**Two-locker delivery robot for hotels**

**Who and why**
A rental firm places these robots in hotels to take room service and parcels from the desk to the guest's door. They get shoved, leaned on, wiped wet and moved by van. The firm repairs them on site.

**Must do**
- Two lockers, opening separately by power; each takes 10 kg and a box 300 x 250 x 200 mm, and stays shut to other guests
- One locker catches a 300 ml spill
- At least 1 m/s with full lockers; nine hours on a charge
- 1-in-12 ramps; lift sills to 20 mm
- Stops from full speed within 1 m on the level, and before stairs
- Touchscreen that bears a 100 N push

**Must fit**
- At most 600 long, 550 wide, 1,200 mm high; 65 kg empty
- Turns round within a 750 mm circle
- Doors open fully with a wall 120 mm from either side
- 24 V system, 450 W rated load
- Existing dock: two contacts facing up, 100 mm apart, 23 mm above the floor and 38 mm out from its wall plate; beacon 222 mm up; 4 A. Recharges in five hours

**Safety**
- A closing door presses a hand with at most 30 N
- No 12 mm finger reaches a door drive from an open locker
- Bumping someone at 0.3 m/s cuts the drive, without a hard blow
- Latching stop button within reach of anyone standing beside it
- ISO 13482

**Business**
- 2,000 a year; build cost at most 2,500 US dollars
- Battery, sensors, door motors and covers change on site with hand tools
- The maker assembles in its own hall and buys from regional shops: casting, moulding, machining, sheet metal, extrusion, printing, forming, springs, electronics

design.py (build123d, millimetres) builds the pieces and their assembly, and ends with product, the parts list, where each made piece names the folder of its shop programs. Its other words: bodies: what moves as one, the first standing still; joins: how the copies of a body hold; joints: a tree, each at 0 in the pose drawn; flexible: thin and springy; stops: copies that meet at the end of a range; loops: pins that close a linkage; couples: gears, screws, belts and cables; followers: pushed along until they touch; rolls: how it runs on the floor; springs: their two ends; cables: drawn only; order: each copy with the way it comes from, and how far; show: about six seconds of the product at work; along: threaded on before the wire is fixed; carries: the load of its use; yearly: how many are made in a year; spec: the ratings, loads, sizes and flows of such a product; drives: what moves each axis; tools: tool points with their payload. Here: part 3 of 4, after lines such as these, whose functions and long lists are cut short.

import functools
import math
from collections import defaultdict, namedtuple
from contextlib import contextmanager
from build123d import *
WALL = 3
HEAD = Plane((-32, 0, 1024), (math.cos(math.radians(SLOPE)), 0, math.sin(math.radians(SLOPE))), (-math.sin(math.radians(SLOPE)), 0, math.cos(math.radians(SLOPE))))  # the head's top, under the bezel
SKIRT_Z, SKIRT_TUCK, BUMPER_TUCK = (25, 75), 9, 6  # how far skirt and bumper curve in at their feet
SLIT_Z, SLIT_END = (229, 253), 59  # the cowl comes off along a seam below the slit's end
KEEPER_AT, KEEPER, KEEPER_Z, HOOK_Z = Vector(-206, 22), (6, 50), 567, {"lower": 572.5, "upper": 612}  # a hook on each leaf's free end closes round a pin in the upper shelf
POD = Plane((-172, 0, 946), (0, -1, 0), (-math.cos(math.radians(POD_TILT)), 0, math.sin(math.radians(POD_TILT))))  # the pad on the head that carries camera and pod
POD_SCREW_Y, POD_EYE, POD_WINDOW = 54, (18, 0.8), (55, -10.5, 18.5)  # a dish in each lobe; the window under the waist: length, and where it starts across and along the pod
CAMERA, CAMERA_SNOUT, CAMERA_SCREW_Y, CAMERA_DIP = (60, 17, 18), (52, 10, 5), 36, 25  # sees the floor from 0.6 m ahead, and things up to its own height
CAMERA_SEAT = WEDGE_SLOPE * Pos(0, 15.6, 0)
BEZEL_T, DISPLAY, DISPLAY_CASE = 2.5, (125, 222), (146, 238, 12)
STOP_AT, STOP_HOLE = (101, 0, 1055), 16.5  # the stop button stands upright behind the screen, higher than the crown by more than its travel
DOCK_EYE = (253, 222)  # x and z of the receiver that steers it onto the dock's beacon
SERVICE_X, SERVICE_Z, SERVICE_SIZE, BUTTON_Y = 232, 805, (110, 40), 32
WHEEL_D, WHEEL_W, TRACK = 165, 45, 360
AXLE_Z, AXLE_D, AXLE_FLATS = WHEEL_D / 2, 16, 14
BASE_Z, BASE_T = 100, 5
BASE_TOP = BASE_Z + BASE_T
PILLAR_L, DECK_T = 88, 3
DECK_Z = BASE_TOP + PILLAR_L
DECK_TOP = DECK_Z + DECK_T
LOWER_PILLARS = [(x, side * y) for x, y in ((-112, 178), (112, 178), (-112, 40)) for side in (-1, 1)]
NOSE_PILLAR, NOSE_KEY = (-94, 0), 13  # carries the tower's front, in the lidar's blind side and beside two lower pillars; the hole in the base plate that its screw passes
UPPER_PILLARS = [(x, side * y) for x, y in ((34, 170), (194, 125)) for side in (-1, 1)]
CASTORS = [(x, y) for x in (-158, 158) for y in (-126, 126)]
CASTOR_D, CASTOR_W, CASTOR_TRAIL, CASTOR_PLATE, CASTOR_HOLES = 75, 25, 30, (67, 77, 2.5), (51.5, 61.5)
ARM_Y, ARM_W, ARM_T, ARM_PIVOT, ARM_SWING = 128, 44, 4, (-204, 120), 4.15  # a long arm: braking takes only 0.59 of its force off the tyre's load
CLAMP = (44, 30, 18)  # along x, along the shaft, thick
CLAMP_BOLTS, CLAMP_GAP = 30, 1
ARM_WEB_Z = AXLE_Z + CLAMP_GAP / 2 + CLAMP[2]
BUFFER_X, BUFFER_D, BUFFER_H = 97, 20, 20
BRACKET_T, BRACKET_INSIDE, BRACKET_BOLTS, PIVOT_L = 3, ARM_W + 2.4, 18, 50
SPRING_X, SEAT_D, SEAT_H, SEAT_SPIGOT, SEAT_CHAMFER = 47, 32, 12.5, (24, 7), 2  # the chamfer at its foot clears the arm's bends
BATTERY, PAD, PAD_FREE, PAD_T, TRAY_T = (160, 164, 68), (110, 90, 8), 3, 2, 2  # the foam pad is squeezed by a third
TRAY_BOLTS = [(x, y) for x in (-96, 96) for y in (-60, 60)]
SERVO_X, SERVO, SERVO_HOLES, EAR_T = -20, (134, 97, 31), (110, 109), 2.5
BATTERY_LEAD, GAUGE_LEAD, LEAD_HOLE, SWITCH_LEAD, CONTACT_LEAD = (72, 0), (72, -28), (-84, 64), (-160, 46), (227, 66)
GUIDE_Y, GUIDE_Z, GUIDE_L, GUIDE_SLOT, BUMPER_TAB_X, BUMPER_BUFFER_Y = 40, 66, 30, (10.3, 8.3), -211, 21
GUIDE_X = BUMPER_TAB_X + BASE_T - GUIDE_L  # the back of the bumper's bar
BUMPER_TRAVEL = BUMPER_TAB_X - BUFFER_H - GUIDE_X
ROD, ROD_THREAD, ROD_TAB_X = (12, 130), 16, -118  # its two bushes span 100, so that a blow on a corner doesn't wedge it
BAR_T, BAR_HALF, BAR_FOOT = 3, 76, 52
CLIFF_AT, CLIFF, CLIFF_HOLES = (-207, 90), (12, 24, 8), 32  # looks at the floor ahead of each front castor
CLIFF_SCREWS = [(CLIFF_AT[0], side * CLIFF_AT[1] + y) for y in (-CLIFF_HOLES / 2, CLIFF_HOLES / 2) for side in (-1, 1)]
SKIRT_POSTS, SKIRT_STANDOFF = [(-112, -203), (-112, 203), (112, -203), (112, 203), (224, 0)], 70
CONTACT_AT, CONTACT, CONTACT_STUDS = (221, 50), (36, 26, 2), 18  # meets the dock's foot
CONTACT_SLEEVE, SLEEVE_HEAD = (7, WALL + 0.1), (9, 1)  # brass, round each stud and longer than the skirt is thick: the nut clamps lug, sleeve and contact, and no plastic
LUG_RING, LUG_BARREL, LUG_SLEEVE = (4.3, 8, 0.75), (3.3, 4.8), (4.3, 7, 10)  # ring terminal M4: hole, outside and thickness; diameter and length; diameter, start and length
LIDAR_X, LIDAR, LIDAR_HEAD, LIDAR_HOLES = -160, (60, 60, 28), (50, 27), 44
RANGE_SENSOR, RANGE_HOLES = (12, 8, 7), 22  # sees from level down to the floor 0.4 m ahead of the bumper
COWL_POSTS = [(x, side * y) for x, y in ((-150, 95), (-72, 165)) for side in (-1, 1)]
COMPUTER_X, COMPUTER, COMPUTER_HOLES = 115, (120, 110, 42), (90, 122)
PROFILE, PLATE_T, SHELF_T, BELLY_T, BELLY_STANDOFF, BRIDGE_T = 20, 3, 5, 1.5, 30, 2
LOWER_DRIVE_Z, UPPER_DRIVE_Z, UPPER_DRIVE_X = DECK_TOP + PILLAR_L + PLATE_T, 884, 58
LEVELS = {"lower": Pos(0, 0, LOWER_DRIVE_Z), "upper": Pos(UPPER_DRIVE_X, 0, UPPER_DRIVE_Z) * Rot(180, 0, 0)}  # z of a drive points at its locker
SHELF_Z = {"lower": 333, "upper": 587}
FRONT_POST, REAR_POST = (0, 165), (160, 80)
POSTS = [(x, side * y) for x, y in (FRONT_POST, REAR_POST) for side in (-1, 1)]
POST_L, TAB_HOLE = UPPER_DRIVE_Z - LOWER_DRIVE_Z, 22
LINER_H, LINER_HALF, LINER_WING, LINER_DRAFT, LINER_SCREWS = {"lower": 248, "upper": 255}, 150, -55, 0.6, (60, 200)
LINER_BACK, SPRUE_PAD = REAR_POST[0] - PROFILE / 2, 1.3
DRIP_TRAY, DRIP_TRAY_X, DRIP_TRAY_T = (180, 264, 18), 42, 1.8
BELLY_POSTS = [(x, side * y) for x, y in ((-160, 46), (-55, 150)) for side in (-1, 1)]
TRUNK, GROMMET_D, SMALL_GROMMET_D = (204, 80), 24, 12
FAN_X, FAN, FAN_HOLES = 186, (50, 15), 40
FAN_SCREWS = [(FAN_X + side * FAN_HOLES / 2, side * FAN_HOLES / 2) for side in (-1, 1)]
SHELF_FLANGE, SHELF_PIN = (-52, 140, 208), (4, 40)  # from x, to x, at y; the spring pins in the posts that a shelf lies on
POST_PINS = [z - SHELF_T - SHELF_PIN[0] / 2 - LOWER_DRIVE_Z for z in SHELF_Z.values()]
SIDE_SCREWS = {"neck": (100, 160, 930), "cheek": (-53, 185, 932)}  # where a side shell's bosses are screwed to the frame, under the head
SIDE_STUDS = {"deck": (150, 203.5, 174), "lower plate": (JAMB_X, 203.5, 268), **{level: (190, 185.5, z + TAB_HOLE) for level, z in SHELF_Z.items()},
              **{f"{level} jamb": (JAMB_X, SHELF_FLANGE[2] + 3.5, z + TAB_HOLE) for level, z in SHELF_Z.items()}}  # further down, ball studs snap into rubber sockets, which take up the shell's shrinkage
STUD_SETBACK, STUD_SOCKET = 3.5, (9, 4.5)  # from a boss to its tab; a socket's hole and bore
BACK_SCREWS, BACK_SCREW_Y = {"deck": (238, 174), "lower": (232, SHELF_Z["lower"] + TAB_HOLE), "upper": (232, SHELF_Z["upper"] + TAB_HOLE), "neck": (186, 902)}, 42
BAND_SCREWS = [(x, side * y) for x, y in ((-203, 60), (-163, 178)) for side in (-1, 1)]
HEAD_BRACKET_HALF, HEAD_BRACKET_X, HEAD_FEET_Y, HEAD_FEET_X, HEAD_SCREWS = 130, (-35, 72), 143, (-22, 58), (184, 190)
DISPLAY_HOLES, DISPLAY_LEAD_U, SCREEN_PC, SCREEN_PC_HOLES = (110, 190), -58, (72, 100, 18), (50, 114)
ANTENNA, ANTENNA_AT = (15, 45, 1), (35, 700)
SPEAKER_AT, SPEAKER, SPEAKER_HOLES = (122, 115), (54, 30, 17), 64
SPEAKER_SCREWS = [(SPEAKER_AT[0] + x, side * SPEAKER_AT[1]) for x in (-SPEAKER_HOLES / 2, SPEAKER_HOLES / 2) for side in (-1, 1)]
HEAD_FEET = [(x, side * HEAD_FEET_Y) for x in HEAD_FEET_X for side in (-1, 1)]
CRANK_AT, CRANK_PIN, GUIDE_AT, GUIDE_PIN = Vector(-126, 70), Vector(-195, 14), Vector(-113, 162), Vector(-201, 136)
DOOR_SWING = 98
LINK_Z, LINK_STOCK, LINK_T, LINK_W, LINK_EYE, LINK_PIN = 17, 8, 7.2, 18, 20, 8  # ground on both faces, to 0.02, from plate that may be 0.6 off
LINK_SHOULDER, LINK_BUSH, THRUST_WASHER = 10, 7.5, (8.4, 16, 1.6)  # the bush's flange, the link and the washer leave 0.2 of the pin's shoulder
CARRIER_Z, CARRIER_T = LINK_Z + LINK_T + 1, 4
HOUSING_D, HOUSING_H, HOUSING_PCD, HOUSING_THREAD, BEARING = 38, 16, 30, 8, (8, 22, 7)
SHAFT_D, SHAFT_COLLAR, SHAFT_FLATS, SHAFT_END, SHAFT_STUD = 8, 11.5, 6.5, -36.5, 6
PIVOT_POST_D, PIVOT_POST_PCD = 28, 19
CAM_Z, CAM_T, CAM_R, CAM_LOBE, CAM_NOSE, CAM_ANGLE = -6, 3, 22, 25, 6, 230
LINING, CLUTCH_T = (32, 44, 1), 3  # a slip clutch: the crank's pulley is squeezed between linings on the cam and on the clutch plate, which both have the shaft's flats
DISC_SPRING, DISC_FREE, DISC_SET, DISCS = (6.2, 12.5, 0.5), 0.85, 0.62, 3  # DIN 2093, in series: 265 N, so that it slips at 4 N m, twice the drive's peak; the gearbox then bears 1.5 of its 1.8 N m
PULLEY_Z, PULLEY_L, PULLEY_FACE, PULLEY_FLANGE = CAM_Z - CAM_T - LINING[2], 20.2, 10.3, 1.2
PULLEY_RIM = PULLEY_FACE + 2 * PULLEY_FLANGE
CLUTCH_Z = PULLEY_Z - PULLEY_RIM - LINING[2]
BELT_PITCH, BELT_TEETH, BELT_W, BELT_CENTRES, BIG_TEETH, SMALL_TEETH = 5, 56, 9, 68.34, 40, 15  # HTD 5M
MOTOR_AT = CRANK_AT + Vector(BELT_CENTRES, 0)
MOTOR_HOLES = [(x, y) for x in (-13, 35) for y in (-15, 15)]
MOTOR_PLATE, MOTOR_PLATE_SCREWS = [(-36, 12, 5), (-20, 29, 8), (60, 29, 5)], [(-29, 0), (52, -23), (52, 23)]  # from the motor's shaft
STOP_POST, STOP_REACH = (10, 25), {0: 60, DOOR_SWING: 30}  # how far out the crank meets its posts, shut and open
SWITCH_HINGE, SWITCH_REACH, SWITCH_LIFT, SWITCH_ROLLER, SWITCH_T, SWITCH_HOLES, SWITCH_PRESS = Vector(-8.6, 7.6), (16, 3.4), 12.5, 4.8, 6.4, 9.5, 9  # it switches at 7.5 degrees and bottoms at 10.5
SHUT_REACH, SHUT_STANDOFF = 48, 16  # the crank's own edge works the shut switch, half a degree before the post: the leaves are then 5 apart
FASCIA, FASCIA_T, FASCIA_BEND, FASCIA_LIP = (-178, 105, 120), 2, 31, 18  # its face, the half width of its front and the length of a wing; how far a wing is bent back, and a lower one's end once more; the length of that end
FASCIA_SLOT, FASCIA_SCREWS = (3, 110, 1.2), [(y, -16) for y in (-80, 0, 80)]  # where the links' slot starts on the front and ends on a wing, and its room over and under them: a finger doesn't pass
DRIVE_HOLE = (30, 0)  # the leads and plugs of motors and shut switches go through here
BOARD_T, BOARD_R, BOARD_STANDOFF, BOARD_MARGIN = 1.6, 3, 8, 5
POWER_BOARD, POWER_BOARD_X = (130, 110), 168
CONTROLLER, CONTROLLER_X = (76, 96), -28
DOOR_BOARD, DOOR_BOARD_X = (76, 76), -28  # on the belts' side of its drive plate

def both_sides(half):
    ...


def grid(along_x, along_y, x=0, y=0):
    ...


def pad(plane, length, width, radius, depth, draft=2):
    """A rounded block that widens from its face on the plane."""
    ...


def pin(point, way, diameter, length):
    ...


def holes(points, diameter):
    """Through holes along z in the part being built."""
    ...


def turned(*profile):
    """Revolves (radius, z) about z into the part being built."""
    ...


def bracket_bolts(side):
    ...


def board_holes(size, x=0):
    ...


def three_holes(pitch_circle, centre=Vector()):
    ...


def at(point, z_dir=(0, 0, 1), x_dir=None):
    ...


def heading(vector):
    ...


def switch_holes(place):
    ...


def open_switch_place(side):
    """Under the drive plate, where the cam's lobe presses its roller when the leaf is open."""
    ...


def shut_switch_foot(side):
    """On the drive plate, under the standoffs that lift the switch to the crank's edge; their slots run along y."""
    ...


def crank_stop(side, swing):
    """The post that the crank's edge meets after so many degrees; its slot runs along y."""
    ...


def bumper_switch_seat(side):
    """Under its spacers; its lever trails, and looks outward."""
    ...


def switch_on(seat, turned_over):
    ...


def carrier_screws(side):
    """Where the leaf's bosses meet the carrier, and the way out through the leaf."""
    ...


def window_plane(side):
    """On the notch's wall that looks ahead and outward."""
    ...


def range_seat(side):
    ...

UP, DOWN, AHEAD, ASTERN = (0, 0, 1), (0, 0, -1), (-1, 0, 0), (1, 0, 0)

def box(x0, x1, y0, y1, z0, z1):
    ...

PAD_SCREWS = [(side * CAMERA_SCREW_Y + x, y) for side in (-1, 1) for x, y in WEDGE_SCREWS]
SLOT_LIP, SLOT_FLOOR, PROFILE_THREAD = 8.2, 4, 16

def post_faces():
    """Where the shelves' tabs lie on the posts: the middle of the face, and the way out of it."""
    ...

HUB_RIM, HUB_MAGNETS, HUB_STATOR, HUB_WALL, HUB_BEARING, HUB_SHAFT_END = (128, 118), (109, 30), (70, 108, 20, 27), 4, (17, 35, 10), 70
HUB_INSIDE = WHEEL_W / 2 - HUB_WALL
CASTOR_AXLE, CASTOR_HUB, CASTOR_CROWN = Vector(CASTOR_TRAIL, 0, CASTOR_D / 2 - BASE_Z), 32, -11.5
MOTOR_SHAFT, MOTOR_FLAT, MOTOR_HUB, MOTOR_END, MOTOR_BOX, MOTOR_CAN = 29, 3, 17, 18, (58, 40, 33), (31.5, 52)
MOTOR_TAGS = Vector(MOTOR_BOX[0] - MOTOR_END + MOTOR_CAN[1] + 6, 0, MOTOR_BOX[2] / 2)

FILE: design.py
def make_door_motor():  # stands on z = 0, its shaft down
    length, width, high = MOTOR_BOX
    with BuildPart() as motor:
        with BuildSketch(), Locations((length / 2 - MOTOR_END, 0)):
            RectangleRounded(length, width, 3)
        extrude(amount=high)
        add([pin((0, 0, 0), DOWN, 13, 1), pin((length - MOTOR_END, 0, high / 2), ASTERN, *MOTOR_CAN), pin(MOTOR_TAGS, AHEAD, 10, 6)])
        Hole(SHAFT_D / 2 + 0.03)
        add([pin((x, y, 0), UP, 4, 6) for x, y in MOTOR_HOLES], mode=Mode.SUBTRACT)
    return motor.part


def make_motor_shaft():
    with BuildPart() as shaft:
        r = SHAFT_D / 2
        turned((0, -MOTOR_SHAFT), (r - 0.4, -MOTOR_SHAFT), (r, 0.4 - MOTOR_SHAFT), (r, MOTOR_BOX[2]), (0, MOTOR_BOX[2]))
        add(box(MOTOR_FLAT, r + 1, -r, r, -MOTOR_SHAFT, -3), mode=Mode.SUBTRACT)
    return shaft.part


def pitch_radius(teeth):
    return teeth * BELT_PITCH / (2 * math.pi)


PULLEY_HUB_L, BELT_BACK, BELT_LAND = PULLEY_L - PULLEY_RIM, 1.1, 0.57


def pulley_rim(teeth, z):
    """Adds the teeth and their two flanges to the part being built."""
    r = pitch_radius(teeth) - BELT_LAND
    with BuildSketch(Plane.XY.offset(z + PULLEY_FLANGE)) as wheel:
        Circle(r)
        with PolarLocations(r, teeth):
            Polygon(*both_sides([(0.5, 2.1), (-1.55, 1.45), (-2.2, 0.7)]), align=None, mode=Mode.SUBTRACT)
    extrude(wheel.sketch, PULLEY_FACE)
    add([pin((0, 0, low), UP, 2 * r + 4.6, PULLEY_FLANGE) for low in (z, z + PULLEY_RIM - PULLEY_FLANGE)])


def make_crank_pulley():  # runs free on the shaft when the clutch slips
    with BuildPart() as pulley:
        pulley_rim(BIG_TEETH, 0)
        holes([(0, 0)], SHAFT_D + 0.06)
    return pulley.part


def make_motor_pulley():  # the hub's end on z = 0; its bore has the shaft's flat, its set screw lies along x
    with BuildPart() as pulley:
        pulley_rim(SMALL_TEETH, PULLEY_HUB_L)
        add(pin((0, 0, 0), UP, MOTOR_HUB, PULLEY_HUB_L))
        with BuildSketch():
            Circle(SHAFT_D / 2 + 0.01)
            with Locations((MOTOR_FLAT + 1.02, 0)):
                Rectangle(2, SHAFT_D, mode=Mode.SUBTRACT)
        extrude(amount=PULLEY_L, mode=Mode.SUBTRACT)
        add(pin((0, 0, PULLEY_HUB_L / 2), ASTERN, 3, MOTOR_HUB), mode=Mode.SUBTRACT)
    return pulley.part


BELT_LEAN = math.asin((pitch_radius(BIG_TEETH) - pitch_radius(SMALL_TEETH)) / BELT_CENTRES)


def on_belt(s, out=0):
    """The point that lies s along the belt, anticlockwise from the far side of the crank's pulley, and so far outside its pitch line."""
    big, small, wrap, run = pitch_radius(BIG_TEETH), pitch_radius(SMALL_TEETH), math.pi / 2 + BELT_LEAN, BELT_CENTRES * math.cos(BELT_LEAN)
    s = math.remainder(s, BELT_PITCH * BELT_TEETH)
    side, s = math.copysign(1, s), abs(s)
    on_big = min(s / big, wrap)
    straight = min(s - on_big * big, run)
    turn = on_big + (s - on_big * big - straight) / small
    reach = (big if straight < run else small) + out
    start = Vector(straight * math.sin(wrap), -straight * math.cos(wrap)) if straight < run else Vector(BELT_CENTRES, 0)
    return Vector(start.X - reach * math.cos(turn), side * (start.Y - reach * math.sin(turn)))


CRANK_TURN = heading(CRANK_PIN - CRANK_AT)
FIRST_TOOTH = math.radians(CRANK_TURN % 360 - 180) * pitch_radius(BIG_TEETH)
MOTOR_TURN = heading(on_belt(FIRST_TOOTH + BELT_PITCH * round(BELT_TEETH / 2 - FIRST_TOOTH / BELT_PITCH)) - Vector(BELT_CENTRES, 0))


def make_belt():
    tooth = [(-1.75, 0), (-1.1, 1.6), (0, 2.05), (1.1, 1.6), (1.75, 0)]
    inside = [on_belt(FIRST_TOOTH + k * BELT_PITCH + along, -BELT_LAND - deep + 0.02) for k in range(BELT_TEETH) for along, deep in tooth]
    leave = pitch_radius(BIG_TEETH) * (math.pi / 2 + BELT_LEAN)
    meet = leave + BELT_CENTRES * math.cos(BELT_LEAN)
    with BuildPart() as belt:
        with BuildSketch():
            with BuildLine():
                for ends in ((-leave, 0, leave), (meet, BELT_PITCH * BELT_TEETH / 2, -meet)):
                    ThreePointArc(*[on_belt(s, BELT_BACK) for s in ends])
                for side in (-1, 1):
                    Line(on_belt(side * leave, BELT_BACK), on_belt(side * meet, BELT_BACK))
            make_face()
            Polygon(*inside, align=None, mode=Mode.SUBTRACT)
        extrude(amount=BELT_W / 2, both=True)
    return belt.part


SWITCH_TAGS = Vector(0.8, -9.3, SWITCH_T / 2)


def make_switch_case():  # subminiature, 20 x 10
    with BuildPart() as case:
        add(box(-9.9, 9.9, -2.9, 7.3, 0, SWITCH_T))
        add([box(x - 0.25, x + 0.25, SWITCH_TAGS.Y, -2.9, 1.6, 4.8) for x in (-8, SWITCH_TAGS.X, 8)])
        holes([(-SWITCH_HOLES / 2, 0), (SWITCH_HOLES / 2, 0)], 2.35)
        add(pin(SWITCH_HINGE + Vector(0, 0, 1.3), UP, 1.3, 3.8), mode=Mode.SUBTRACT)
    return case.part


def make_switch_lever():  # about its hinge
    reach, rise = SWITCH_REACH
    with BuildPart() as lever:
        Cylinder(0.6, 3.6)
        add([box(0, reach, -0.15, 0.15, -1.8, 1.8), box(reach - 1, reach + 1, -0.15, rise + 0.8, -1.8, 1.8), pin((reach, rise, -1.5), UP, SWITCH_ROLLER, 3)])
    return lever.part


# ---------------------------------------------------------------- electric units
SERVO_SOCKETS = {"supply": (50, -22), "signals": (50, -38), "release": (50, 30), -1: (20, -30), 1: (20, 30)}  # on its lid
COMPUTER_SOCKETS = {"supply": (35, -1, 27), "network": (40, 1, 16), "service": (20, 1, 23), "aerial -1": (2, 1, 29), "aerial 1": (-10, 1, 33)}  # x, side, z
COMPUTER_FRONT = {"lidar": (-12, 30), "serial": (24, 30)}  # y, z
SCREEN_PC_SOCKETS = {"supply": (1, -20), "network": (1, 20), "speaker -1": (1, -40), "speaker 1": (1, 40), "display": (-1, 0), "camera": (-1, 25)}  # end, y
LIDAR_SOCKET = Vector(LIDAR[0] / 2, -16, 12)


def cased(size, screws, diameter, ear, sockets, fins=0):
    """A box on two ears, with its sockets (point, way out) sunk into it."""
    length, width, high = size
    with BuildPart() as unit:
        with BuildSketch():
            RectangleRounded(length, width, 4)
        extrude(amount=high)
        with BuildSketch():
            RectangleRounded(screws[0] + 12, screws[1] + 11, 4)
        extrude(amount=ear)
        holes(grid(*screws), diameter)
        if fins:
            with Locations((0, 0, high)), GridLocations(0, 8, 1, fins):
                Box(length, 4, 12, mode=Mode.SUBTRACT)
        add([pad(Plane(Vector(point) - Vector(out) * 2, Vector(out).cross(Vector(ASTERN if out[2] else UP)), out), 10, 7, 0, 3, 0) for point, out in sockets], mode=Mode.SUBTRACT)
    return unit.part


def make_servo_drive():
    return cased(SERVO, SERVO_HOLES, 4.5, EAR_T, [((x, y, SERVO[2]), UP) for x, y in SERVO_SOCKETS.values()])


def make_navigation_computer():
    sides = [((x, side * COMPUTER[1] / 2, z), (0, side, 0)) for x, side, z in COMPUTER_SOCKETS.values()]
    return cased(COMPUTER, COMPUTER_HOLES, 4.5, EAR_T, sides + [((-COMPUTER[0] / 2, y, z), AHEAD) for y, z in COMPUTER_FRONT.values()], 11)


def make_screen_computer():
    return cased(SCREEN_PC, SCREEN_PC_HOLES, 4.5, EAR_T, [((end * SCREEN_PC[0] / 2, y, SCREEN_PC[2] - 6), (end, 0, 0)) for end, y in SCREEN_PC_SOCKETS.values()])


def make_battery():
    with BuildPart() as pack:
        Box(*BATTERY, align=(Align.CENTER, Align.CENTER, Align.MIN))
        fillet(pack.edges(), 3)
        add([pin((*lead_at, BATTERY[2] - 2), UP, 12, 12) for lead_at in (BATTERY_LEAD, GAUGE_LEAD)])  # glands
    return pack.part


def make_display():  # its back on z = 0
    length, width, depth = DISPLAY_CASE
    with BuildPart() as display:
        with BuildSketch():
            RectangleRounded(length, width, 3)
        extrude(amount=depth)
        with BuildSketch(Plane.XY.offset(depth)):
            RectangleRounded(*DISPLAY, 1)
        extrude(amount=BEZEL_T - 0.2)  # touch glass
        add([pin((x, y, 0), UP, 3, 6) for x, y in grid(*DISPLAY_HOLES)], mode=Mode.SUBTRACT)
    return display.part


def make_camera():  # its back on z = 0, its length along x
    (length, high, depth), snout = CAMERA, CAMERA_SNOUT
    with BuildPart() as camera:
        with BuildSketch():
            RectangleRounded(length, high, 4)
        extrude(amount=depth)
        with BuildSketch():
            SlotCenterToCenter(2 * CAMERA_SCREW_Y, 9)
        extrude(amount=EAR_T)
        holes([(-CAMERA_SCREW_Y, 0), (CAMERA_SCREW_Y, 0)], 3.4)
        with BuildSketch(Plane.XY.offset(depth)):
            RectangleRounded(*snout[:2], 2)
        extrude(amount=snout[2])  # window
        with Locations((0, 0, depth + snout[2])), GridLocations(20, 0, 3, 1):
            Cylinder(3.5, 0.8, mode=Mode.SUBTRACT)  # two lenses and the projector
    return camera.part


def make_lidar():
    with BuildPart() as lidar:
        with BuildSketch():
            RectangleRounded(*LIDAR[:2], 10)
        extrude(amount=LIDAR[2])
        add([pin((x, y, 0), UP, 3, 7) for x, y in grid(LIDAR_HOLES, LIDAR_HOLES)] + [pin((0, 0, LIDAR[2]), DOWN, 20.1, 10)], mode=Mode.SUBTRACT)
    return lidar.part


def make_lidar_head():
    diameter, high = LIDAR_HEAD
    with BuildPart() as head:
        turned((0, -9.9), (10, -9.9), (10, 0.2), (diameter / 2, 0.2), (diameter / 2, high, 3), (0, high))
        add([pin((-diameter / 2, y, 16), ASTERN, 9, 3) for y in (-7, 7)], mode=Mode.SUBTRACT)  # sender and receiver
    return head.part


def make_range_sensor():  # its back on z = 0
    with BuildPart() as sensor:
        Box(*RANGE_SENSOR, align=(Align.CENTER, Align.CENTER, Align.MIN))
        with BuildSketch():
            SlotCenterToCenter(RANGE_HOLES, 7)
        extrude(amount=EAR_T)
        holes([(-RANGE_HOLES / 2, 0), (RANGE_HOLES / 2, 0)], 3.4)
        with Locations((0, 0, RANGE_SENSOR[2])), GridLocations(4, 0, 2, 1):
            Cylinder(1, 1, mode=Mode.SUBTRACT)  # sender and receiver
    return sensor.part


def make_cliff_sensor():
    with BuildPart() as sensor:
        Box(*CLIFF, align=(Align.CENTER, Align.CENTER, Align.MIN))
        with BuildSketch():
            SlotCenterToCenter(CLIFF_HOLES, 8, rotation=90)
        extrude(amount=EAR_T)
        holes([(0, -CLIFF_HOLES / 2), (0, CLIFF_HOLES / 2)], 3.4)
        with Locations((0, 0, CLIFF[2])), GridLocations(0, 10, 1, 2):
            Cylinder(2.5, 2, mode=Mode.SUBTRACT)  # sender and receiver
    return sensor.part


def make_speaker():
    length, width, high = SPEAKER
    with BuildPart() as speaker:
        with BuildSketch():
            RectangleRounded(length, width, 5)
        extrude(amount=high)
        with BuildSketch():
            SlotCenterToCenter(SPEAKER_HOLES, 9)
        extrude(amount=EAR_T)
        holes([(-SPEAKER_HOLES / 2, 0), (SPEAKER_HOLES / 2, 0)], 3.4)
        with BuildSketch(Plane.XY.offset(high)):
            SlotOverall(length - 8, width - 7)
        extrude(amount=-3, taper=50, mode=Mode.SUBTRACT)  # cone
    return speaker.part


def make_antenna():
    with BuildPart() as patch:
        Box(*ANTENNA, align=(Align.CENTER, Align.CENTER, Align.MIN))
    return patch.part


def make_fan_frame():
    size, high = FAN
    with BuildPart() as frame:
        with BuildSketch():
            RectangleRounded(size, size, 4)
            Circle(size / 2 - 1.5, mode=Mode.SUBTRACT)
        extrude(amount=high)
        holes(grid(FAN_HOLES, FAN_HOLES), 4.3)
        with BuildSketch():
            Circle(11)
            Rectangle(size - 1, 2.5)
            Rectangle(2.5, size - 1)
        extrude(amount=2)
        add(pin((0, 0, 0), UP, 6, 11))
    return frame.part


def make_fan_rotor():
    with BuildPart() as rotor:
        turned((3.05, 2.2), (11, 2.2), (11, FAN[1] - 1), (0, FAN[1] - 1), (0, 11.1), (3.05, 11.1))
        with Locations((0, 0, 8.3)), PolarLocations(16, 7):
            Box(12, 12, 0.8, rotation=(42, 0, 0))
    return rotor.part


FITTING_DEPTH = 28


def make_panel_fitting(collar, high, bore):  # for a 16 mm hole; seats on z = 0
    with BuildPart() as body:
        turned((0, -FITTING_DEPTH), (6.5, -FITTING_DEPTH), (6.5, -12), (8, -12), (8, 0), (collar / 2, 0), (collar / 2, high - 0.6), (collar / 2 - 0.6, high), (0, high))
        add(pin((0, 0, high + 1), DOWN, bore + 0.1, high + 9) if bore else box(-6.2, 6.2, -2.4, 2.4, -9, high), mode=Mode.SUBTRACT)  # a button's guide, or a USB-A mouth
    return body.part


def make_button_cap():
    with BuildPart() as cap:
        turned((0, -5.5), (6, -5.5), (6, 2.3, 0.4), (0, 2.3))
    return cap.part


def make_stop_head():
    with BuildPart() as head:
        turned((0, -4), (6, -4), (6, 13), (12, 13), (15, 17), (15, 25.5, 3), (8, 27, 20), (0, 27))
    return head.part


# ---------------------------------------------------------------- where each copy goes, in the order of assembly
places, bodies, steps, sockets = defaultdict(list), defaultdict(list, frame=[]), [[]], {}
joins, joints, stops, loops, couples, followers, springs, drives, wheels = ([] for _ in range(9))
HERE, OVER = Location(), Rot(180, 0, 0)
SIDES = {"left": -1, "right": 1}


def numbers(vector):
    return [round(value, 4) + 0.0 for value in vector]


def way_of(place, way=UP):
    return (place * Pos(way)).position - place.position


def copy_of(piece, place, body):
    places[piece].append(place)
    bodies[body].append(f"{piece}-{len(places[piece])}")
    return bodies[body][-1]


def fit(piece, spots, body="frame", way=UP, travel=30, join=None):
    """Puts copies in, each from a way that is given in its own frame; join is (how, to what)."""
    batches = defaultdict(list)
    names = [copy_of(piece, spot, body) for spot in spots]
    for name, spot in zip(names, spots):
        batches[tuple(numbers(way_of(spot, way).normalized()))].append(name)
    steps[-1] += [{"put": batch, "from": list(direction), "travel": travel} for direction, batch in batches.items()]
    joins.extend([name, join[1], join[0]] for name in names if join)
    return names[0] if len(names) == 1 else names

def fit_unit(parts, way, travel):
    """Puts in the parts (piece, place, body) of one bought unit."""
    names = [copy_of(*part) for part in parts]
    steps[-1].append({"put": names, "from": numbers(way), "travel": travel})
    return names


@contextmanager
def built_aside(name, way, travel):
    steps.append([])
    yield
    group = {"group": name, "steps": steps.pop()}
    steps[-1] += [group, {"put": ["@" + name], "from": numbers(Vector(way).normalized()), "travel": travel}]


def joint(name, on, place, axis=UP, kind="hinge", **more):
    """A joint moves the body of its own name, about or along an axis of the place."""
    joints.append({"name": name, "type": kind, "on": on, "moves": name, "at": numbers(place.position), "axis": numbers(way_of(place, axis)), **more})


def on_top(points, z, frame=HERE):
    return [frame * Pos(*tuple(point)[:2], z) for point in points]


def beneath(points, z, frame=HERE):
    return [place * OVER for place in on_top(points, z, frame)]


def fit_switch(name, seat, screw, pressed=0, turned_over=False):
    place = switch_on(seat, turned_over)
    hinge = place * Pos(SWITCH_HINGE + Vector(0, 0, SWITCH_T / 2))
    _, lever = fit_unit([("Switch case", place, "frame"), ("Switch lever", hinge * Rot(0, 0, SWITCH_LIFT - pressed), name)], way_of(seat), 30)
    fit(screw, on_top([(-SWITCH_HOLES / 2, 0), (SWITCH_HOLES / 2, 0)], SWITCH_T, seat))
    joint(name, "frame", hinge, DOWN, range=[-pressed, 10.5 - pressed])
    return lever


def fit_buffer(place):
    return fit_unit([("Buffer stud", place, "frame"), ("Buffer", place, "frame")], way_of(place), 30)[1]


def clinch(size, spots, sheet, body="frame"):
    fit(f"M{size} clinch nut", spots, body, join=("press", sheet))  # the sheet flows into the nut's undercut


def behind_back_tab(name, thickness):
    x, z = BACK_SCREWS[name]
    return [at((x - thickness, y, z), AHEAD) for y in (-BACK_SCREW_Y, BACK_SCREW_Y)]


def stud_seat(name, side):
    x, y, z = SIDE_STUDS[name]
    return at((x, side * y, z), (0, -side, 0))


def on_shelf(name):
    return name not in ("deck", "lower plate")


def fit_sockets(*names):
    for name in names:
        copies_in = fit("Deep stud socket" if on_shelf(name) else "Stud socket", [stud_seat(name, side) * Pos(0, 0, STUD_SETBACK) * OVER for side in SIDES.values()])
        sockets.update({(name, side): copy for side, copy in zip(SIDES.values(), copies_in)})


def fit_board(piece, size, place):
    fit("M3 standoff", on_top(board_holes(size), 0, place))
    fit(piece, [place * Pos(0, 0, BOARD_STANDOFF)])
    fit("M3x6 screw", on_top(board_holes(size), BOARD_STANDOFF + BOARD_T, place))


def fit_fitting(piece, place, cap=None, name=None, travel=0):
    fit_unit([(piece, place, "frame")] + ([(cap, place, name)] if cap else []), way_of(place), 60)
    fit("Panel nut", [place * Pos(0, 0, -WALL) * OVER], travel=40)
    if cap:
        joint(name, "frame", place, DOWN, "slide", range=[0, travel], holds_by="hand")  # a latch inside the switch keeps it down


def fit_bumper():
    fit("Cliff sensor", beneath(both_sides([CLIFF_AT]), BASE_Z))
    fit("M3x6 screw", beneath(CLIFF_SCREWS, BASE_Z - EAR_T))
    buffers = [fit_buffer(at((BUMPER_TAB_X, y, GUIDE_Z), AHEAD)) for y in (-BUMPER_BUFFER_Y, BUMPER_BUFFER_Y)]
    levers = {}
    for name, side in SIDES.items():
        seat = bumper_switch_seat(side)
        fit("Switch spacer", beneath(switch_holes(seat), BASE_Z))
        levers[f"{name} bumper switch"] = fit_switch(f"{name} bumper switch", seat, "M2x20 screw", turned_over=side > 0)
    middle, *seats = [at((GUIDE_X, y, GUIDE_Z), ASTERN) for y in (0, -GUIDE_Y, GUIDE_Y)]
    for copy, seat in zip(fit("Bumper spring", seats, way=DOWN, travel=40), seats):
        springs.append({"copy": copy, "from": ["frame", [BUMPER_TAB_X, seat.position.Y, GUIDE_Z]], "to": ["bumper", numbers(seat.position)]})
    with built_aside("bumper bar", AHEAD, 160):
        bar = fit("Bumper bar", [HERE], "bumper")
        fit("Bumper rod", [middle], "bumper")
        fit("M6x16 screw", [middle * Pos(0, 0, -BAR_T) * OVER], "bumper")
    with built_aside("bumper", AHEAD, 140):
        bumper = fit("Bumper", [HERE], "bumper")
        fit("M6 insert", [seat * Pos(0, 0, -BAR_T) for seat in seats], "bumper", join=("press", bumper))  # knurled, and melted in
    screws = fit("Bumper guide", seats, "bumper", travel=50)
    joint("bumper", "frame", middle, kind="slide", range=[0, BUMPER_TRAVEL])
    stops.extend([{"joint": "bumper", "at": 0, "between": [screws[0], "Base plate-1"]}, {"joint": "bumper", "at": BUMPER_TRAVEL, "between": [bar, buffers[0]]}])
    followers.extend({"joint": name, "between": [lever, bar], "toward": -1} for name, lever in levers.items())


def fit_castors():
    for number, (x, y) in enumerate(CASTORS, 1):
        top, swivel, wheel = Pos(x, y, BASE_Z), f"castor {number}", f"castor wheel {number}"
        axle = top * Pos(CASTOR_AXLE) * Rot(90, 0, 0)
        wheels.append([wheel, fit_unit([("Castor plate", top, "frame"), ("Castor fork", top, swivel), ("Castor wheel", axle, wheel)], DOWN, 100)[2]])
        joint(swivel, "frame", top)
        joint(wheel, swivel, axle)
        fit("M6x10 screw", beneath(grid(*CASTOR_HOLES), -CASTOR_PLATE[2], top), travel=12)


def fit_wheel(name, side):
    arm, wheel, y, web = f"{name} arm", f"{name} wheel", side * ARM_Y, ARM_WEB_Z + ARM_T
    pivot = at((ARM_PIVOT[0], y, ARM_PIVOT[1]), (0, side, 0))
    hub = at((0, side * TRACK / 2, AXLE_Z), (0, -side, 0), ASTERN)
    bolts = [(-CLAMP_BOLTS / 2, y), (CLAMP_BOLTS / 2, y)]
    buffer = fit_buffer(Pos(BUFFER_X, y, BASE_TOP))
    fit("Pivot bracket", [Pos(ARM_PIVOT[0], y, BASE_TOP) * Rot(0, 0, 90 - 90 * side)])
    fit("M6x16 button screw", on_top(bracket_bolts(side), BASE_TOP + BRACKET_T))
    fit("M6 lock nut", beneath(bracket_bolts(side), BASE_Z), travel=12)
    with built_aside(arm, UP, 160):
        copy = fit("Swing arm", [Pos(0, y, 0)], arm)
        clinch(6, on_top(bolts, web), copy, arm)
        fit("Arm bush", [pivot * turn * Pos(0, 0, ARM_W / 2) for turn in (HERE, OVER)], arm, join=("press", copy))
        fit("Spring seat", [Pos(SPRING_X, y, web)], arm)
        fit("M6x16 screw", beneath([(SPRING_X, y)], ARM_WEB_Z), arm)
        fit("Clamp half", [Pos(0, y, AXLE_Z + CLAMP_GAP / 2)], arm, DOWN)
        rings = [hub * Pos(0, 0, z) for z in (-HUB_INSIDE, HUB_INSIDE - HUB_BEARING[2])]
        parts = [(piece, hub, arm) for piece in ("Hub stator", "Hub winding", "Hub shaft")] + [("Hub encoder", hub * Pos(0, 0, 3), arm)] + [("Hub bearing inner ring", ring, arm) for ring in rings]
        parts += [("Hub bearing outer ring", ring, wheel) for ring in rings] + [(piece, hub, wheel) for piece in ("Hub cover", "Hub rotor", "Hub magnets", "Tyre")]
        stator, *_, magnets, tyre = fit_unit(parts, DOWN, 100)
        fit("Clamp half", beneath([(0, y)], AXLE_Z - CLAMP_GAP / 2), arm)
        fit("M6x50 screw", beneath(bolts, AXLE_Z - CLAMP_GAP / 2 - CLAMP[2]), arm, travel=60)
    fit("Arm pivot", [pivot * Pos(0, 0, -BRACKET_INSIDE / 2)], travel=70)
    fit("M6 lock nut", [pivot * OVER * Pos(0, 0, BRACKET_INSIDE / 2 + BRACKET_T)], travel=15)
    spring = fit("Wheel spring", [Pos(SPRING_X, y, web + SEAT_H)])
    springs.append({"copy": spring, "from": ["frame", [SPRING_X, y, DECK_Z - SEAT_H]], "to": [arm, [SPRING_X, y, web + SEAT_H]]})
    joint(arm, "frame", pivot, (0, 0, -side), range=[-ARM_SWING, ARM_SWING])  # below 0 only where the floor falls away
    joint(wheel, arm, hub, (0, 0, side))
    stops.extend([{"joint": arm, "at": -ARM_SWING, "between": [copy, buffer]}, {"joint": arm, "at": ARM_SWING, "between": [copy, f"Buffer-{len(places['Buffer']) + 2}"]}])
    drives.append({"joint": wheel, "by": [stator, magnets], "rated": 5.5, "peak": 12, "speed": 834})
    wheels.append([wheel, tyre])


def fit_base():
    base = fit("Base plate", [HERE])
    fit("Bumper bush", [at((x, 0, GUIDE_Z), AHEAD) for x in (BUMPER_TAB_X, ROD_TAB_X)], join=("press", base))
    fit("Deep grommet", on_top(both_sides([CONTACT_LEAD, SWITCH_LEAD]), BASE_TOP))
    fit_castors()
    fit("Servo drive", [Pos(SERVO_X, 0, BASE_TOP)])
    fit("M4x8 screw", on_top(grid(*SERVO_HOLES, SERVO_X), BASE_TOP + EAR_T))
    fit_board("Power board", POWER_BOARD, Pos(POWER_BOARD_X, 0, BASE_TOP))
    for name, side in SIDES.items():
        fit_wheel(name, side)
    fit("Long standoff", beneath(SKIRT_POSTS, BASE_Z))
    fit("Pillar", on_top(LOWER_PILLARS, BASE_TOP))
    fit("M6x16 screw", beneath(LOWER_PILLARS, BASE_Z))


LIDAR_PLACE, COMPUTER_PLACE, CONTROLLER_PLACE = (Pos(x, 0, DECK_TOP) for x in (LIDAR_X, COMPUTER_X, CONTROLLER_X))


def fit_deck():
    seats = both_sides([(SPRING_X, ARM_Y)])
    with built_aside("lidar deck", UP, 80):
        deck = fit("Lidar deck", [HERE])
        clinch(4, beneath(COWL_POSTS + grid(*COMPUTER_HOLES, COMPUTER_X), DECK_Z) + behind_back_tab("deck", DECK_T), deck)
        clinch(6, on_top(both_sides([(BUFFER_X, ARM_Y)]), DECK_TOP), deck)
        fit("Spring seat", beneath(seats, DECK_Z))
        fit("M6x16 screw", on_top(seats, DECK_TOP))
        for side in SIDES.values():
            fit_buffer(Pos(BUFFER_X, side * ARM_Y, DECK_Z) * OVER)
        fit("Pillar", on_top(UPPER_PILLARS, DECK_TOP))
        fit("M6x16 screw", beneath(UPPER_PILLARS, DECK_Z))
        fit("Large grommet", on_top(both_sides([LEAD_HOLE, TRUNK]), DECK_TOP))
        for side in SIDES.values():
            fit("Range sensor", [range_seat(side)])
            fit("M3x6 screw", on_top([(-RANGE_HOLES / 2, 0), (RANGE_HOLES / 2, 0)], EAR_T, range_seat(side)))
        fit_sockets("deck")
        head = LIDAR_PLACE * Pos(0, 0, LIDAR[2])
        drives.append({"joint": "lidar", "by": fit_unit([("Lidar", LIDAR_PLACE, "frame"), ("Lidar head", head, "lidar")], UP, 30), "rated": 0.005, "peak": 0.01, "speed": 3600})
        joint("lidar", "frame", head)
        fit("M3x8 screw", beneath(grid(LIDAR_HOLES, LIDAR_HOLES, LIDAR_X), DECK_Z))
        fit_board("Controller", CONTROLLER, CONTROLLER_PLACE)
        fit("Navigation computer", [COMPUTER_PLACE])
        fit("M4x8 screw", on_top(grid(*COMPUTER_HOLES), EAR_T, COMPUTER_PLACE), travel=50)
        fit("M4 standoff", on_top(COWL_POSTS, DECK_TOP))
    fit("M6x16 screw", on_top(LOWER_PILLARS, DECK_TOP))


def fit_cowl():
    """With the bumper off, the cowl draws forward from the finished robot; a spanner reaches its screws through the slit."""
    with built_aside("cowl", AHEAD, 330):
        cowl = fit("Cowl", [HERE])
        fit("Sensor window", [window_plane(side).location for side in SIDES.values()], travel=10, join=("glue", cowl))
    fit("Cowl screw", on_top(COWL_POSTS, SLIT_Z[0]))


def fit_battery():
    fit("Battery pad", beneath([(0, 0)], BASE_Z), join=("glue", "Base plate-1"))
    with built_aside("battery", DOWN, 100):
        fit("Battery tray", [HERE])
        fit("Battery", [Pos(0, 0, BASE_Z - PAD_T - BATTERY[2])], travel=90)
    fit("M5x8 screw", beneath(TRAY_BOLTS, BASE_Z - TRAY_T))


def door_name(level, side):
    return f"{level} {'left' if way_of(LEVELS[level], (0, side, 0)).Y < 0 else 'right'}"


def fit_door_drive(level, side):
    frame, door = LEVELS[level], door_name(level, side)
    crank, rotor, leaf, guide = (f"{door} {what}" for what in ("door", "motor", "leaf", "guide"))
    hub, motor, tip, pivot, elbow = (frame * Pos(p.X, side * p.Y, 0) for p in (CRANK_AT, MOTOR_AT, CRANK_PIN, GUIDE_AT, GUIDE_PIN))
    turned_hub, turned_motor = hub * Rot(0, 0, side * CRANK_TURN), motor * Rot(0, 0, side * MOTOR_TURN)
    hand, up, link_top = HERE if side > 0 else OVER, way_of(frame), LINK_Z + LINK_T
    with built_aside(f"{door} bearing", up, 60):
        housing = fit("Bearing housing", [hub])
        rings = [fit_unit([("Bearing outer ring", hub * Pos(0, 0, z), "frame"), ("Bearing inner ring", hub * Pos(0, 0, z), crank)], -up, 30) for z in (BEARING[2], 0)]
        shaft = fit("Crank shaft", [turned_hub], crank, travel=60)
        joins.extend(pair for outer, inner in rings for pair in ([outer, housing, "press"], [inner, shaft, "press"]))
    fit("M3x8 screw", beneath(three_holes(HOUSING_PCD), -PLATE_T, hub))
    seats = [frame * crank_stop(side, swing) for swing in STOP_REACH]
    posts = fit("Stop post", seats)
    fit("M4x8 screw", [seat * Pos(0, 0, -PLATE_T) * OVER for seat in seats])
    fit("Crank spacer", [hub * Pos(0, 0, CAM_Z)], crank, DOWN, 40)
    with built_aside(f"{door} cam", -up, 40):
        cam = fit("Cam", [turned_hub * Pos(0, 0, CAM_Z - CAM_T / 2) * hand], crank)
        fit("Clutch lining", [hub * Pos(0, 0, PULLEY_Z)], crank, DOWN, join=("glue", cam))
    lever = fit_switch(f"{door} open switch", frame * open_switch_place(side), "M2x10 screw")
    followers.append({"joint": f"{door} open switch", "between": [lever, cam], "toward": -1})
    with built_aside(rotor, -up, 50):
        fit("Motor plate", [motor * Pos(0, 0, -2 * PLATE_T)])
        unit = fit_unit([("Door motor", motor * Pos(0, 0, -PLATE_T), "frame"), ("Motor shaft", turned_motor * Pos(0, 0, -PLATE_T), rotor)], up, 40)
        fit("M4x8 screw", beneath(MOTOR_HOLES, -2 * PLATE_T, motor))
    fit("M4x8 screw", beneath(MOTOR_PLATE_SCREWS, -2 * PLATE_T, motor))
    seat = turned_motor * Pos(0, 0, PULLEY_Z - PULLEY_L)
    pulleys = [fit("Crank pulley", [turned_hub * Pos(0, 0, PULLEY_Z - PULLEY_RIM)], crank, DOWN), fit("Motor pulley", [seat], rotor, DOWN)]
    belt = copy_of("Belt", hub * Pos(0, 0, PULLEY_Z - PULLEY_RIM / 2) * hand, "frame")
    steps[-1].append({"put": [belt], "in_place": "wound"})  # endless: it goes on together with both pulleys
    fit("Set screw", [seat * Pos(MOTOR_FLAT + 5, 0, PULLEY_HUB_L / 2) * Rot(0, 90, 0)], rotor, travel=15)
    with built_aside(f"{door} clutch plate", -up, 20):
        disc = fit("Clutch plate", [turned_hub * Pos(0, 0, CLUTCH_Z - CLUTCH_T)], crank)
        fit("Clutch lining", [hub * Pos(0, 0, CLUTCH_Z)], crank, join=("glue", disc))
    stack = hub * Pos(0, 0, CLUTCH_Z - CLUTCH_T) * OVER
    for k in range(DISCS):  # every other one is turned over
        fit("Disc spring", [stack * Pos(0, 0, (k + k % 2) * DISC_SET) * (OVER if k % 2 else HERE)], crank, DOWN if k % 2 else UP, 15)
    fit("M6 lock nut", [stack * Pos(0, 0, DISCS * DISC_SET)], crank, travel=15)  # set with a torque wrench on the crank
    fit("Pivot post", [pivot])
    fit("M3x8 screw", beneath(three_holes(PIVOT_POST_PCD), -PLATE_T, pivot))
    with built_aside(f"{door} guide link", up, 30):
        link = fit("Guide link", [pivot * Pos(0, 0, LINK_Z + LINK_T / 2) * hand], guide)
        fit("Link bush", [pivot * Pos(0, 0, LINK_Z) * OVER, elbow * Pos(0, 0, link_top)], guide, join=("press", link))
    with built_aside(f"{door} crank", up, 30):
        link = fit("Crank", [turned_hub * Pos(0, 0, LINK_Z + LINK_T / 2) * hand], crank)
        fit("Link bush", [tip * Pos(0, 0, link_top)], crank, join=("press", link))
    fit("M4 washer", [hub * Pos(0, 0, link_top)], crank)
    fit("M4x8 screw", [hub * Pos(0, 0, link_top + 0.8)], crank)
    fit("Thrust washer", [pivot * Pos(0, 0, LINK_Z - 1 + LINK_SHOULDER - THRUST_WASHER[2])])
    fit("Link pin", [pivot * Pos(0, 0, LINK_Z - 1)])
    foot, feet = frame * shut_switch_foot(side), switch_holes(HERE)
    fit("Switch standoff", on_top(feet, 0, foot))
    fit("M2x10 screw", beneath(feet, -PLATE_T, foot))
    lever = fit_switch(f"{door} shut switch", foot * Pos(0, 0, SHUT_STANDOFF), "M2x10 screw", SWITCH_PRESS, turned_over=side > 0)
    followers.append({"joint": f"{door} shut switch", "between": [lever, link], "toward": -1})
    joint(crank, "frame", hub * Pos(0, 0, BEARING[2]), (0, 0, -side), range=[0, DOOR_SWING])
    stops.extend({"joint": crank, "at": swing, "between": [link, post]} for swing, post in zip(STOP_REACH, posts))
    joint(rotor, "frame", motor, (0, 0, -side), holds_by=unit)  # its worm holds the door, up to what the clutch bears
    joint(leaf, crank, tip * Pos(0, 0, link_top))
    joint(guide, "frame", pivot * Pos(0, 0, LINK_Z))
    loops.append({"between": [leaf, guide], "at": numbers((elbow * Pos(0, 0, link_top)).position), "axis": list(UP)})
    couples.append({"follows": rotor, "drive": crank, "between": pulleys[::-1], "belt": belt})
    drives.append({"joint": crank, "by": unit, "rated": 1, "peak": 2, "speed": 67})  # set by the current limit, which is 1.1 in closing: 29 N at a leaf's rear edge; the clutch slips at 4


def fit_leaf(level, side):
    frame, door = LEVELS[level], door_name(level, side)
    leaf, pins = f"{door} leaf", [frame * Pos(point.X, side * point.Y, 0) for point in (CRANK_PIN, GUIDE_PIN)]
    with built_aside(leaf, way_of(frame, (-1, side, 0)), 160):
        carrier = fit("Carrier" if side > 0 else "Mirrored carrier", [frame], leaf)
        fit("Weld nut", [place * Pos(0, 0, CARRIER_Z + CARRIER_T) for place in pins], leaf, join=("weld", carrier))
        fit(leaf.capitalize(), [HERE], leaf, way_of(frame, (-1, side, 0)), 120)
        fit("Tapping screw", [frame * seat * OVER * Pos(0, 0, CARRIER_T) for seat in carrier_screws(side)], leaf)
    fit("Thrust washer", [place * Pos(0, 0, CARRIER_Z - LINK_SHOULDER) for place in pins], leaf, DOWN, 70)
    fit("Link pin", [place * Pos(0, 0, CARRIER_Z) * OVER for place in pins], leaf, travel=80)


DOOR_BOARD_PLACES = {level: frame * Pos(DOOR_BOARD_X, 0, -PLATE_T) * OVER for level, frame in LEVELS.items()}


def fit_drive_plate(level):
    sheet = fit(f"{level.capitalize()} drive plate", [HERE])
    clinch(3, on_top(board_holes(DOOR_BOARD, DOOR_BOARD_X), 0, LEVELS[level]), sheet)
    if level == "lower":
        clinch(4, on_top(BELLY_POSTS, LOWER_DRIVE_Z), sheet)
        fit_sockets("lower plate")
    else:
        clinch(4, beneath(HEAD_FEET, UPPER_DRIVE_Z) + behind_back_tab("neck", PLATE_T), sheet)
        clinch(3, beneath(SPEAKER_SCREWS, UPPER_DRIVE_Z), sheet)
    fit("Large grommet", on_top([DRIVE_HOLE], 0, LEVELS[level]))
    for side in SIDES.values():
        fit_door_drive(level, side)
    fit_board("Door board", DOOR_BOARD, DOOR_BOARD_PLACES[level])
    fit(f"{level.capitalize()} fascia", [LEVELS[level]], way=AHEAD, travel=110)
    fit("M4x8 screw", [LEVELS[level] * at((FASCIA[0], y, z), AHEAD) for y, z in FASCIA_SCREWS])


def fit_slot_screws(faces, clamped):
    """Hammer nuts slide down the posts; the screws follow once the piece that they hold is in."""
    fit("Hammer nut", [at(face - out * (PROFILE / 2 - SLOT_LIP), out, UP) for face, out in faces], way=ASTERN, travel=POST_L)
    return [at(face + out * clamped, out) for face, out in faces]


def fit_lockers():
    fit_drive_plate("lower")
    fit("Pillar", on_top([NOSE_PILLAR], DECK_TOP), way=DOWN)
    fit("M6x16 screw", on_top([NOSE_PILLAR], LOWER_DRIVE_Z))
    feet = [place * Rot(0, 0, 90) for place in on_top(POSTS, LOWER_DRIVE_Z)]
    posts = fit("Post", feet)
    fit("M6x16 screw", beneath(POSTS, LOWER_DRIVE_Z - PLATE_T))
    for (level, z), height in zip(SHELF_Z.items(), POST_PINS):
        for post, foot in zip(posts, feet):
            fit("Shelf pin", [foot * at((-SHELF_PIN[1] / 2, 0, height), ASTERN)], travel=35, join=("press", post))
        screws = fit_slot_screws([(face + Vector(0, 0, z + TAB_HOLE), out) for face, out in post_faces()], SHELF_T)
        with built_aside(f"{level} shelf", UP, POST_L + 30):
            sheet = fit(f"{level.capitalize()} shelf", [HERE])
            clinch(4, behind_back_tab(level, SHELF_T) + beneath(FAN_SCREWS, z - SHELF_T), sheet)
            fit("Shelf grommet", on_top(both_sides([TRUNK]), z))
            fit_sockets(level, f"{level} jamb")
            place = Pos(FAN_X, 0, z)
            fit_unit([("Fan frame", place, "frame"), ("Fan rotor", place, f"{level} fan")], UP, 40)
            joint(f"{level} fan", "frame", place)
            fit("M4x25 screw", on_top(FAN_SCREWS, z + FAN[1]))
        fit("M5x10 screw", screws)
        screws = fit_slot_screws([(Vector(LINER_BACK, side * REAR_POST[1], z + height), Vector(AHEAD)) for side in SIDES.values() for height in LINER_SCREWS], WALL)
        liner = fit(f"{level.capitalize()} liner", [HERE], way=AHEAD, travel=420)
        fit("M5x8 screw", screws)
    fit("Band", [HERE], way=AHEAD, travel=200)
    fit("Tapping screw", beneath(BAND_SCREWS, SHELF_Z["upper"] - SHELF_T))
    fit("Keeper", on_top(both_sides([(KEEPER_AT.X, KEEPER_AT.Y)]), KEEPER_Z), travel=45, join=("press", sheet))
    fit("Drip tray", [Pos(DRIP_TRAY_X, 0, SHELF_Z["lower"] + WALL)], way=AHEAD, travel=400, join=("rests", "Lower liner-1"))
    fit("Antenna", [at((LINER_BACK, side * ANTENNA_AT[0], ANTENNA_AT[1]), ASTERN, (0, 1, 0)) for side in SIDES.values()], join=("glue", liner))


DISPLAY_PLACE = HEAD.offset(-DISPLAY_CASE[2]).location
SCREEN_PC_PLACE = DISPLAY_PLACE * Pos(0, 0, -BRIDGE_T) * OVER
STOP_PLACE = Pos(STOP_AT)
DOCK_PLACE = at((DOCK_EYE[0], 0, DOCK_EYE[1]), ASTERN)
SERVICE_PLACES = {name: at((SERVICE_X, y, SERVICE_Z), ASTERN, (0, 1, 0)) for name, y in (("power", -BUTTON_Y), ("USB", 0), ("release", BUTTON_Y))}


def fit_top():
    top = UPPER_DRIVE_Z + PLATE_T
    with built_aside("upper drives", UP, 160):
        fit_drive_plate("upper")
        fit("Speaker", on_top(both_sides([SPEAKER_AT]), top))
        fit("M3x8 screw", on_top(SPEAKER_SCREWS, top + EAR_T))
    fit("M6x16 screw", on_top(POSTS, top))
    with built_aside("screen", UP, 60):
        bracket = fit("Head bracket", [HERE])
        clinch(4, on_top(grid(*HEAD_SCREWS), 0, SCREEN_PC_PLACE), bracket)
        fit("Stud", on_top(grid(*SCREEN_PC_HOLES), -BRIDGE_T, SCREEN_PC_PLACE), way=DOWN, join=("press", bracket))
        fit("Display", [DISPLAY_PLACE])
        fit("M3x6 screw", beneath(grid(*DISPLAY_HOLES), -BRIDGE_T, DISPLAY_PLACE))
        fit("Screen computer", [SCREEN_PC_PLACE])
        fit("M4 lock nut", on_top(grid(*SCREEN_PC_HOLES), EAR_T, SCREEN_PC_PLACE))
    fit("M4x8 screw", on_top(HEAD_FEET, top + BRIDGE_T))


def fit_tower():
    """With cowl and belly plate drawn off, the lower door motors and their board come out from below; the upper ones lie under the head."""
    belly = LOWER_DRIVE_Z - PLATE_T - BELLY_STANDOFF - BELLY_T
    with built_aside("tower", UP, 100):
        fit_lockers()
        fit_top()
        for level in LEVELS:
            for side in SIDES.values():
                fit_leaf(level, side)
        fit("M4 standoff", beneath(BELLY_POSTS, LOWER_DRIVE_Z - PLATE_T))
        fit("Belly plate", [Pos(0, 0, belly)], way=DOWN)
        fit("M4x8 screw", beneath(BELLY_POSTS, belly))
    fit("M6x16 screw", on_top(UPPER_PILLARS, LOWER_DRIVE_Z), travel=70)
    fit("M6x16 screw", beneath([NOSE_PILLAR], DECK_Z), travel=120)


def lug_seat(side):
    """On the sleeve of a contact's rear stud; the lead leaves outward."""
    return at((CONTACT_AT[0] + CONTACT_STUDS / 2, side * CONTACT_AT[1], SKIRT_Z[0] + CONTACT_SLEEVE[1] + SLEEVE_HEAD[1]), UP, (0, side, 0))


def fit_covers():
    for name, side in SIDES.items():
        out = (0, side, 0)
        screwed = [at((x, side * y, z), (0, -side, 0)) for x, y, z in SIDE_SCREWS.values()]
        with built_aside(f"{name} shell", out, 200):
            cover = fit(f"{name.capitalize()} side shell", [HERE])
            fit("M4 insert", screwed + [stud_seat(where, side) for where in SIDE_STUDS], join=("press", cover))  # knurled, and melted in
            for where in SIDE_STUDS:
                fit("Long ball stud" if on_shelf(where) else "Ball stud", [stud_seat(where, side)], join=("snap", sockets[where, side]))
        fit("M4x10 screw", [seat * Pos(0, 0, PLATE_T) for seat in screwed], travel=15)
    with built_aside("head", HEAD.z_dir, 160):
        fit("Head cover", [HERE])
        fit_fitting("Stop button", STOP_PLACE, "Stop head", "stop", 4)
        ears = [(-CAMERA_SCREW_Y, 0), (CAMERA_SCREW_Y, 0)]
        fit("Camera wedge", on_top(ears, 0, POD.location))
        fit("M3x8 screw", beneath(PAD_SCREWS, -WALL, POD.location))
        fit("Depth camera", [POD.location * CAMERA_SEAT])
        fit("M3x8 screw", on_top(ears, EAR_T, POD.location * CAMERA_SEAT))
        fit("Pod", [POD.location], travel=80)
        fit("Pod screw", beneath([(-POD_SCREW_Y, 0), (POD_SCREW_Y, 0)], -WALL, POD.location))
    fit("M4x8 screw", on_top(grid(*HEAD_SCREWS), WALL, DISPLAY_PLACE))
    fit("Bezel", [HEAD.location], join=("glue", "Head cover-1"))  # adhesive tape, peeled off to reach the head's screws
    with built_aside("back panel", ASTERN, 120):
        fit("Back panel", [HERE])
        fit_fitting("USB socket", SERVICE_PLACES["USB"])
        fit_fitting("Dock sensor", DOCK_PLACE)
        for name in ("power", "release"):
            fit_fitting("Push button", SERVICE_PLACES[name], "Button cap", f"{name} button", 2.3)
    fit("M4x10 screw", [at((x + WALL, y, z), ASTERN) for x, z in BACK_SCREWS.values() for y in (-BACK_SCREW_Y, BACK_SCREW_Y)], travel=50)
    with built_aside("skirt", DOWN, 100):
        skirt = fit("Skirt", [HERE])
        for name, side in SIDES.items():
            place, lug = Pos(CONTACT_AT[0], side * CONTACT_AT[1], SKIRT_Z[0] - CONTACT[2]), lug_seat(side)
            studs = [(-CONTACT_STUDS / 2, 0), (CONTACT_STUDS / 2, 0)]
            fit("Contact sleeve", on_top(studs, CONTACT[2], place), travel=10, join=("press", skirt))
            with built_aside(f"{name} contact", DOWN, 30):
                contact = fit("Charging contact", [place])
                fit("Contact stud", on_top(studs, 0, place), way=DOWN, join=("press", contact))
            fit_unit([("Lug", lug, "frame"), ("Lug sleeve", lug, "frame")], UP, 15)
            fit("M4 washer", [lug * Pos(0, 0, LUG_RING[2])], travel=15)
            fit("M4 lock nut", [lug * Pos(0, 0, LUG_RING[2] + 0.8), Pos(-CONTACT_STUDS, 0, 0) * lug], travel=15)
    fit("M4x10 screw", beneath(SKIRT_POSTS, SKIRT_Z[0]))


for stage in (fit_base, fit_deck, fit_cowl, fit_tower, fit_battery, fit_covers, fit_bumper):
    stage()


# ---------------------------------------------------------------- harness
def lead(d, *corners, finish="black rubber", ends_on="frame"):
    """A cable along straight runs, bent at each corner; its last run lies on the body that it ends on."""
    corners = [Vector(corner) for corner in corners]
    runs = [b - a for a, b in zip(corners, corners[1:])]
    through = [(corners[0], runs[0])]
    for k, (corner, before, after) in enumerate(zip(corners[1:], runs, runs[1:])):
        wanted = max(4 * d * math.tan(math.radians(before.get_angle(after) / 2)), d)
        cut = min(wanted, before.length * (0.49 if k else 0.95), after.length * (0.49 if k < len(runs) - 2 else 0.95))
        through += [(corner - before.normalized() * cut, before), (corner + after.normalized() * cut, after)]
    through.append((corners[-1], runs[-1]))
    return {"d": d, "finish": finish, "through": [[ends_on if k >= len(through) - 2 else "frame", numbers(point), numbers(way.normalized())] for k, (point, way) in enumerate(through)]}


def path(place, *points):
    return [(place * Pos(*point)).position for point in points]


def rising(point, z):
    return [Vector(point), Vector(*tuple(point)[:2], z)]


def plug(place, plugs, name, rise):
    """From a board's plug, square to the board."""
    face = BOARD_STANDOFF + BOARD_T
    return path(place, (*plugs[name], face), (*plugs[name], face + rise))


def trunk(side, seat, *heights):
    """The cables of a trunk lie in a ring, each in its seat."""
    return [Vector(TRUNK[0], side * TRUNK[1], z) + Vector(5.8, 0).rotate(Axis.Z, 45 * seat) for z in heights]


def neck(side, seat, lane):
    """Up a trunk, and side by side past the upper drive plate."""
    y = side * (64 + 7 * lane)
    return [*trunk(side, seat, 830), Vector(196, y, 868), Vector(196, y, 896), Vector(160, y, 930)]
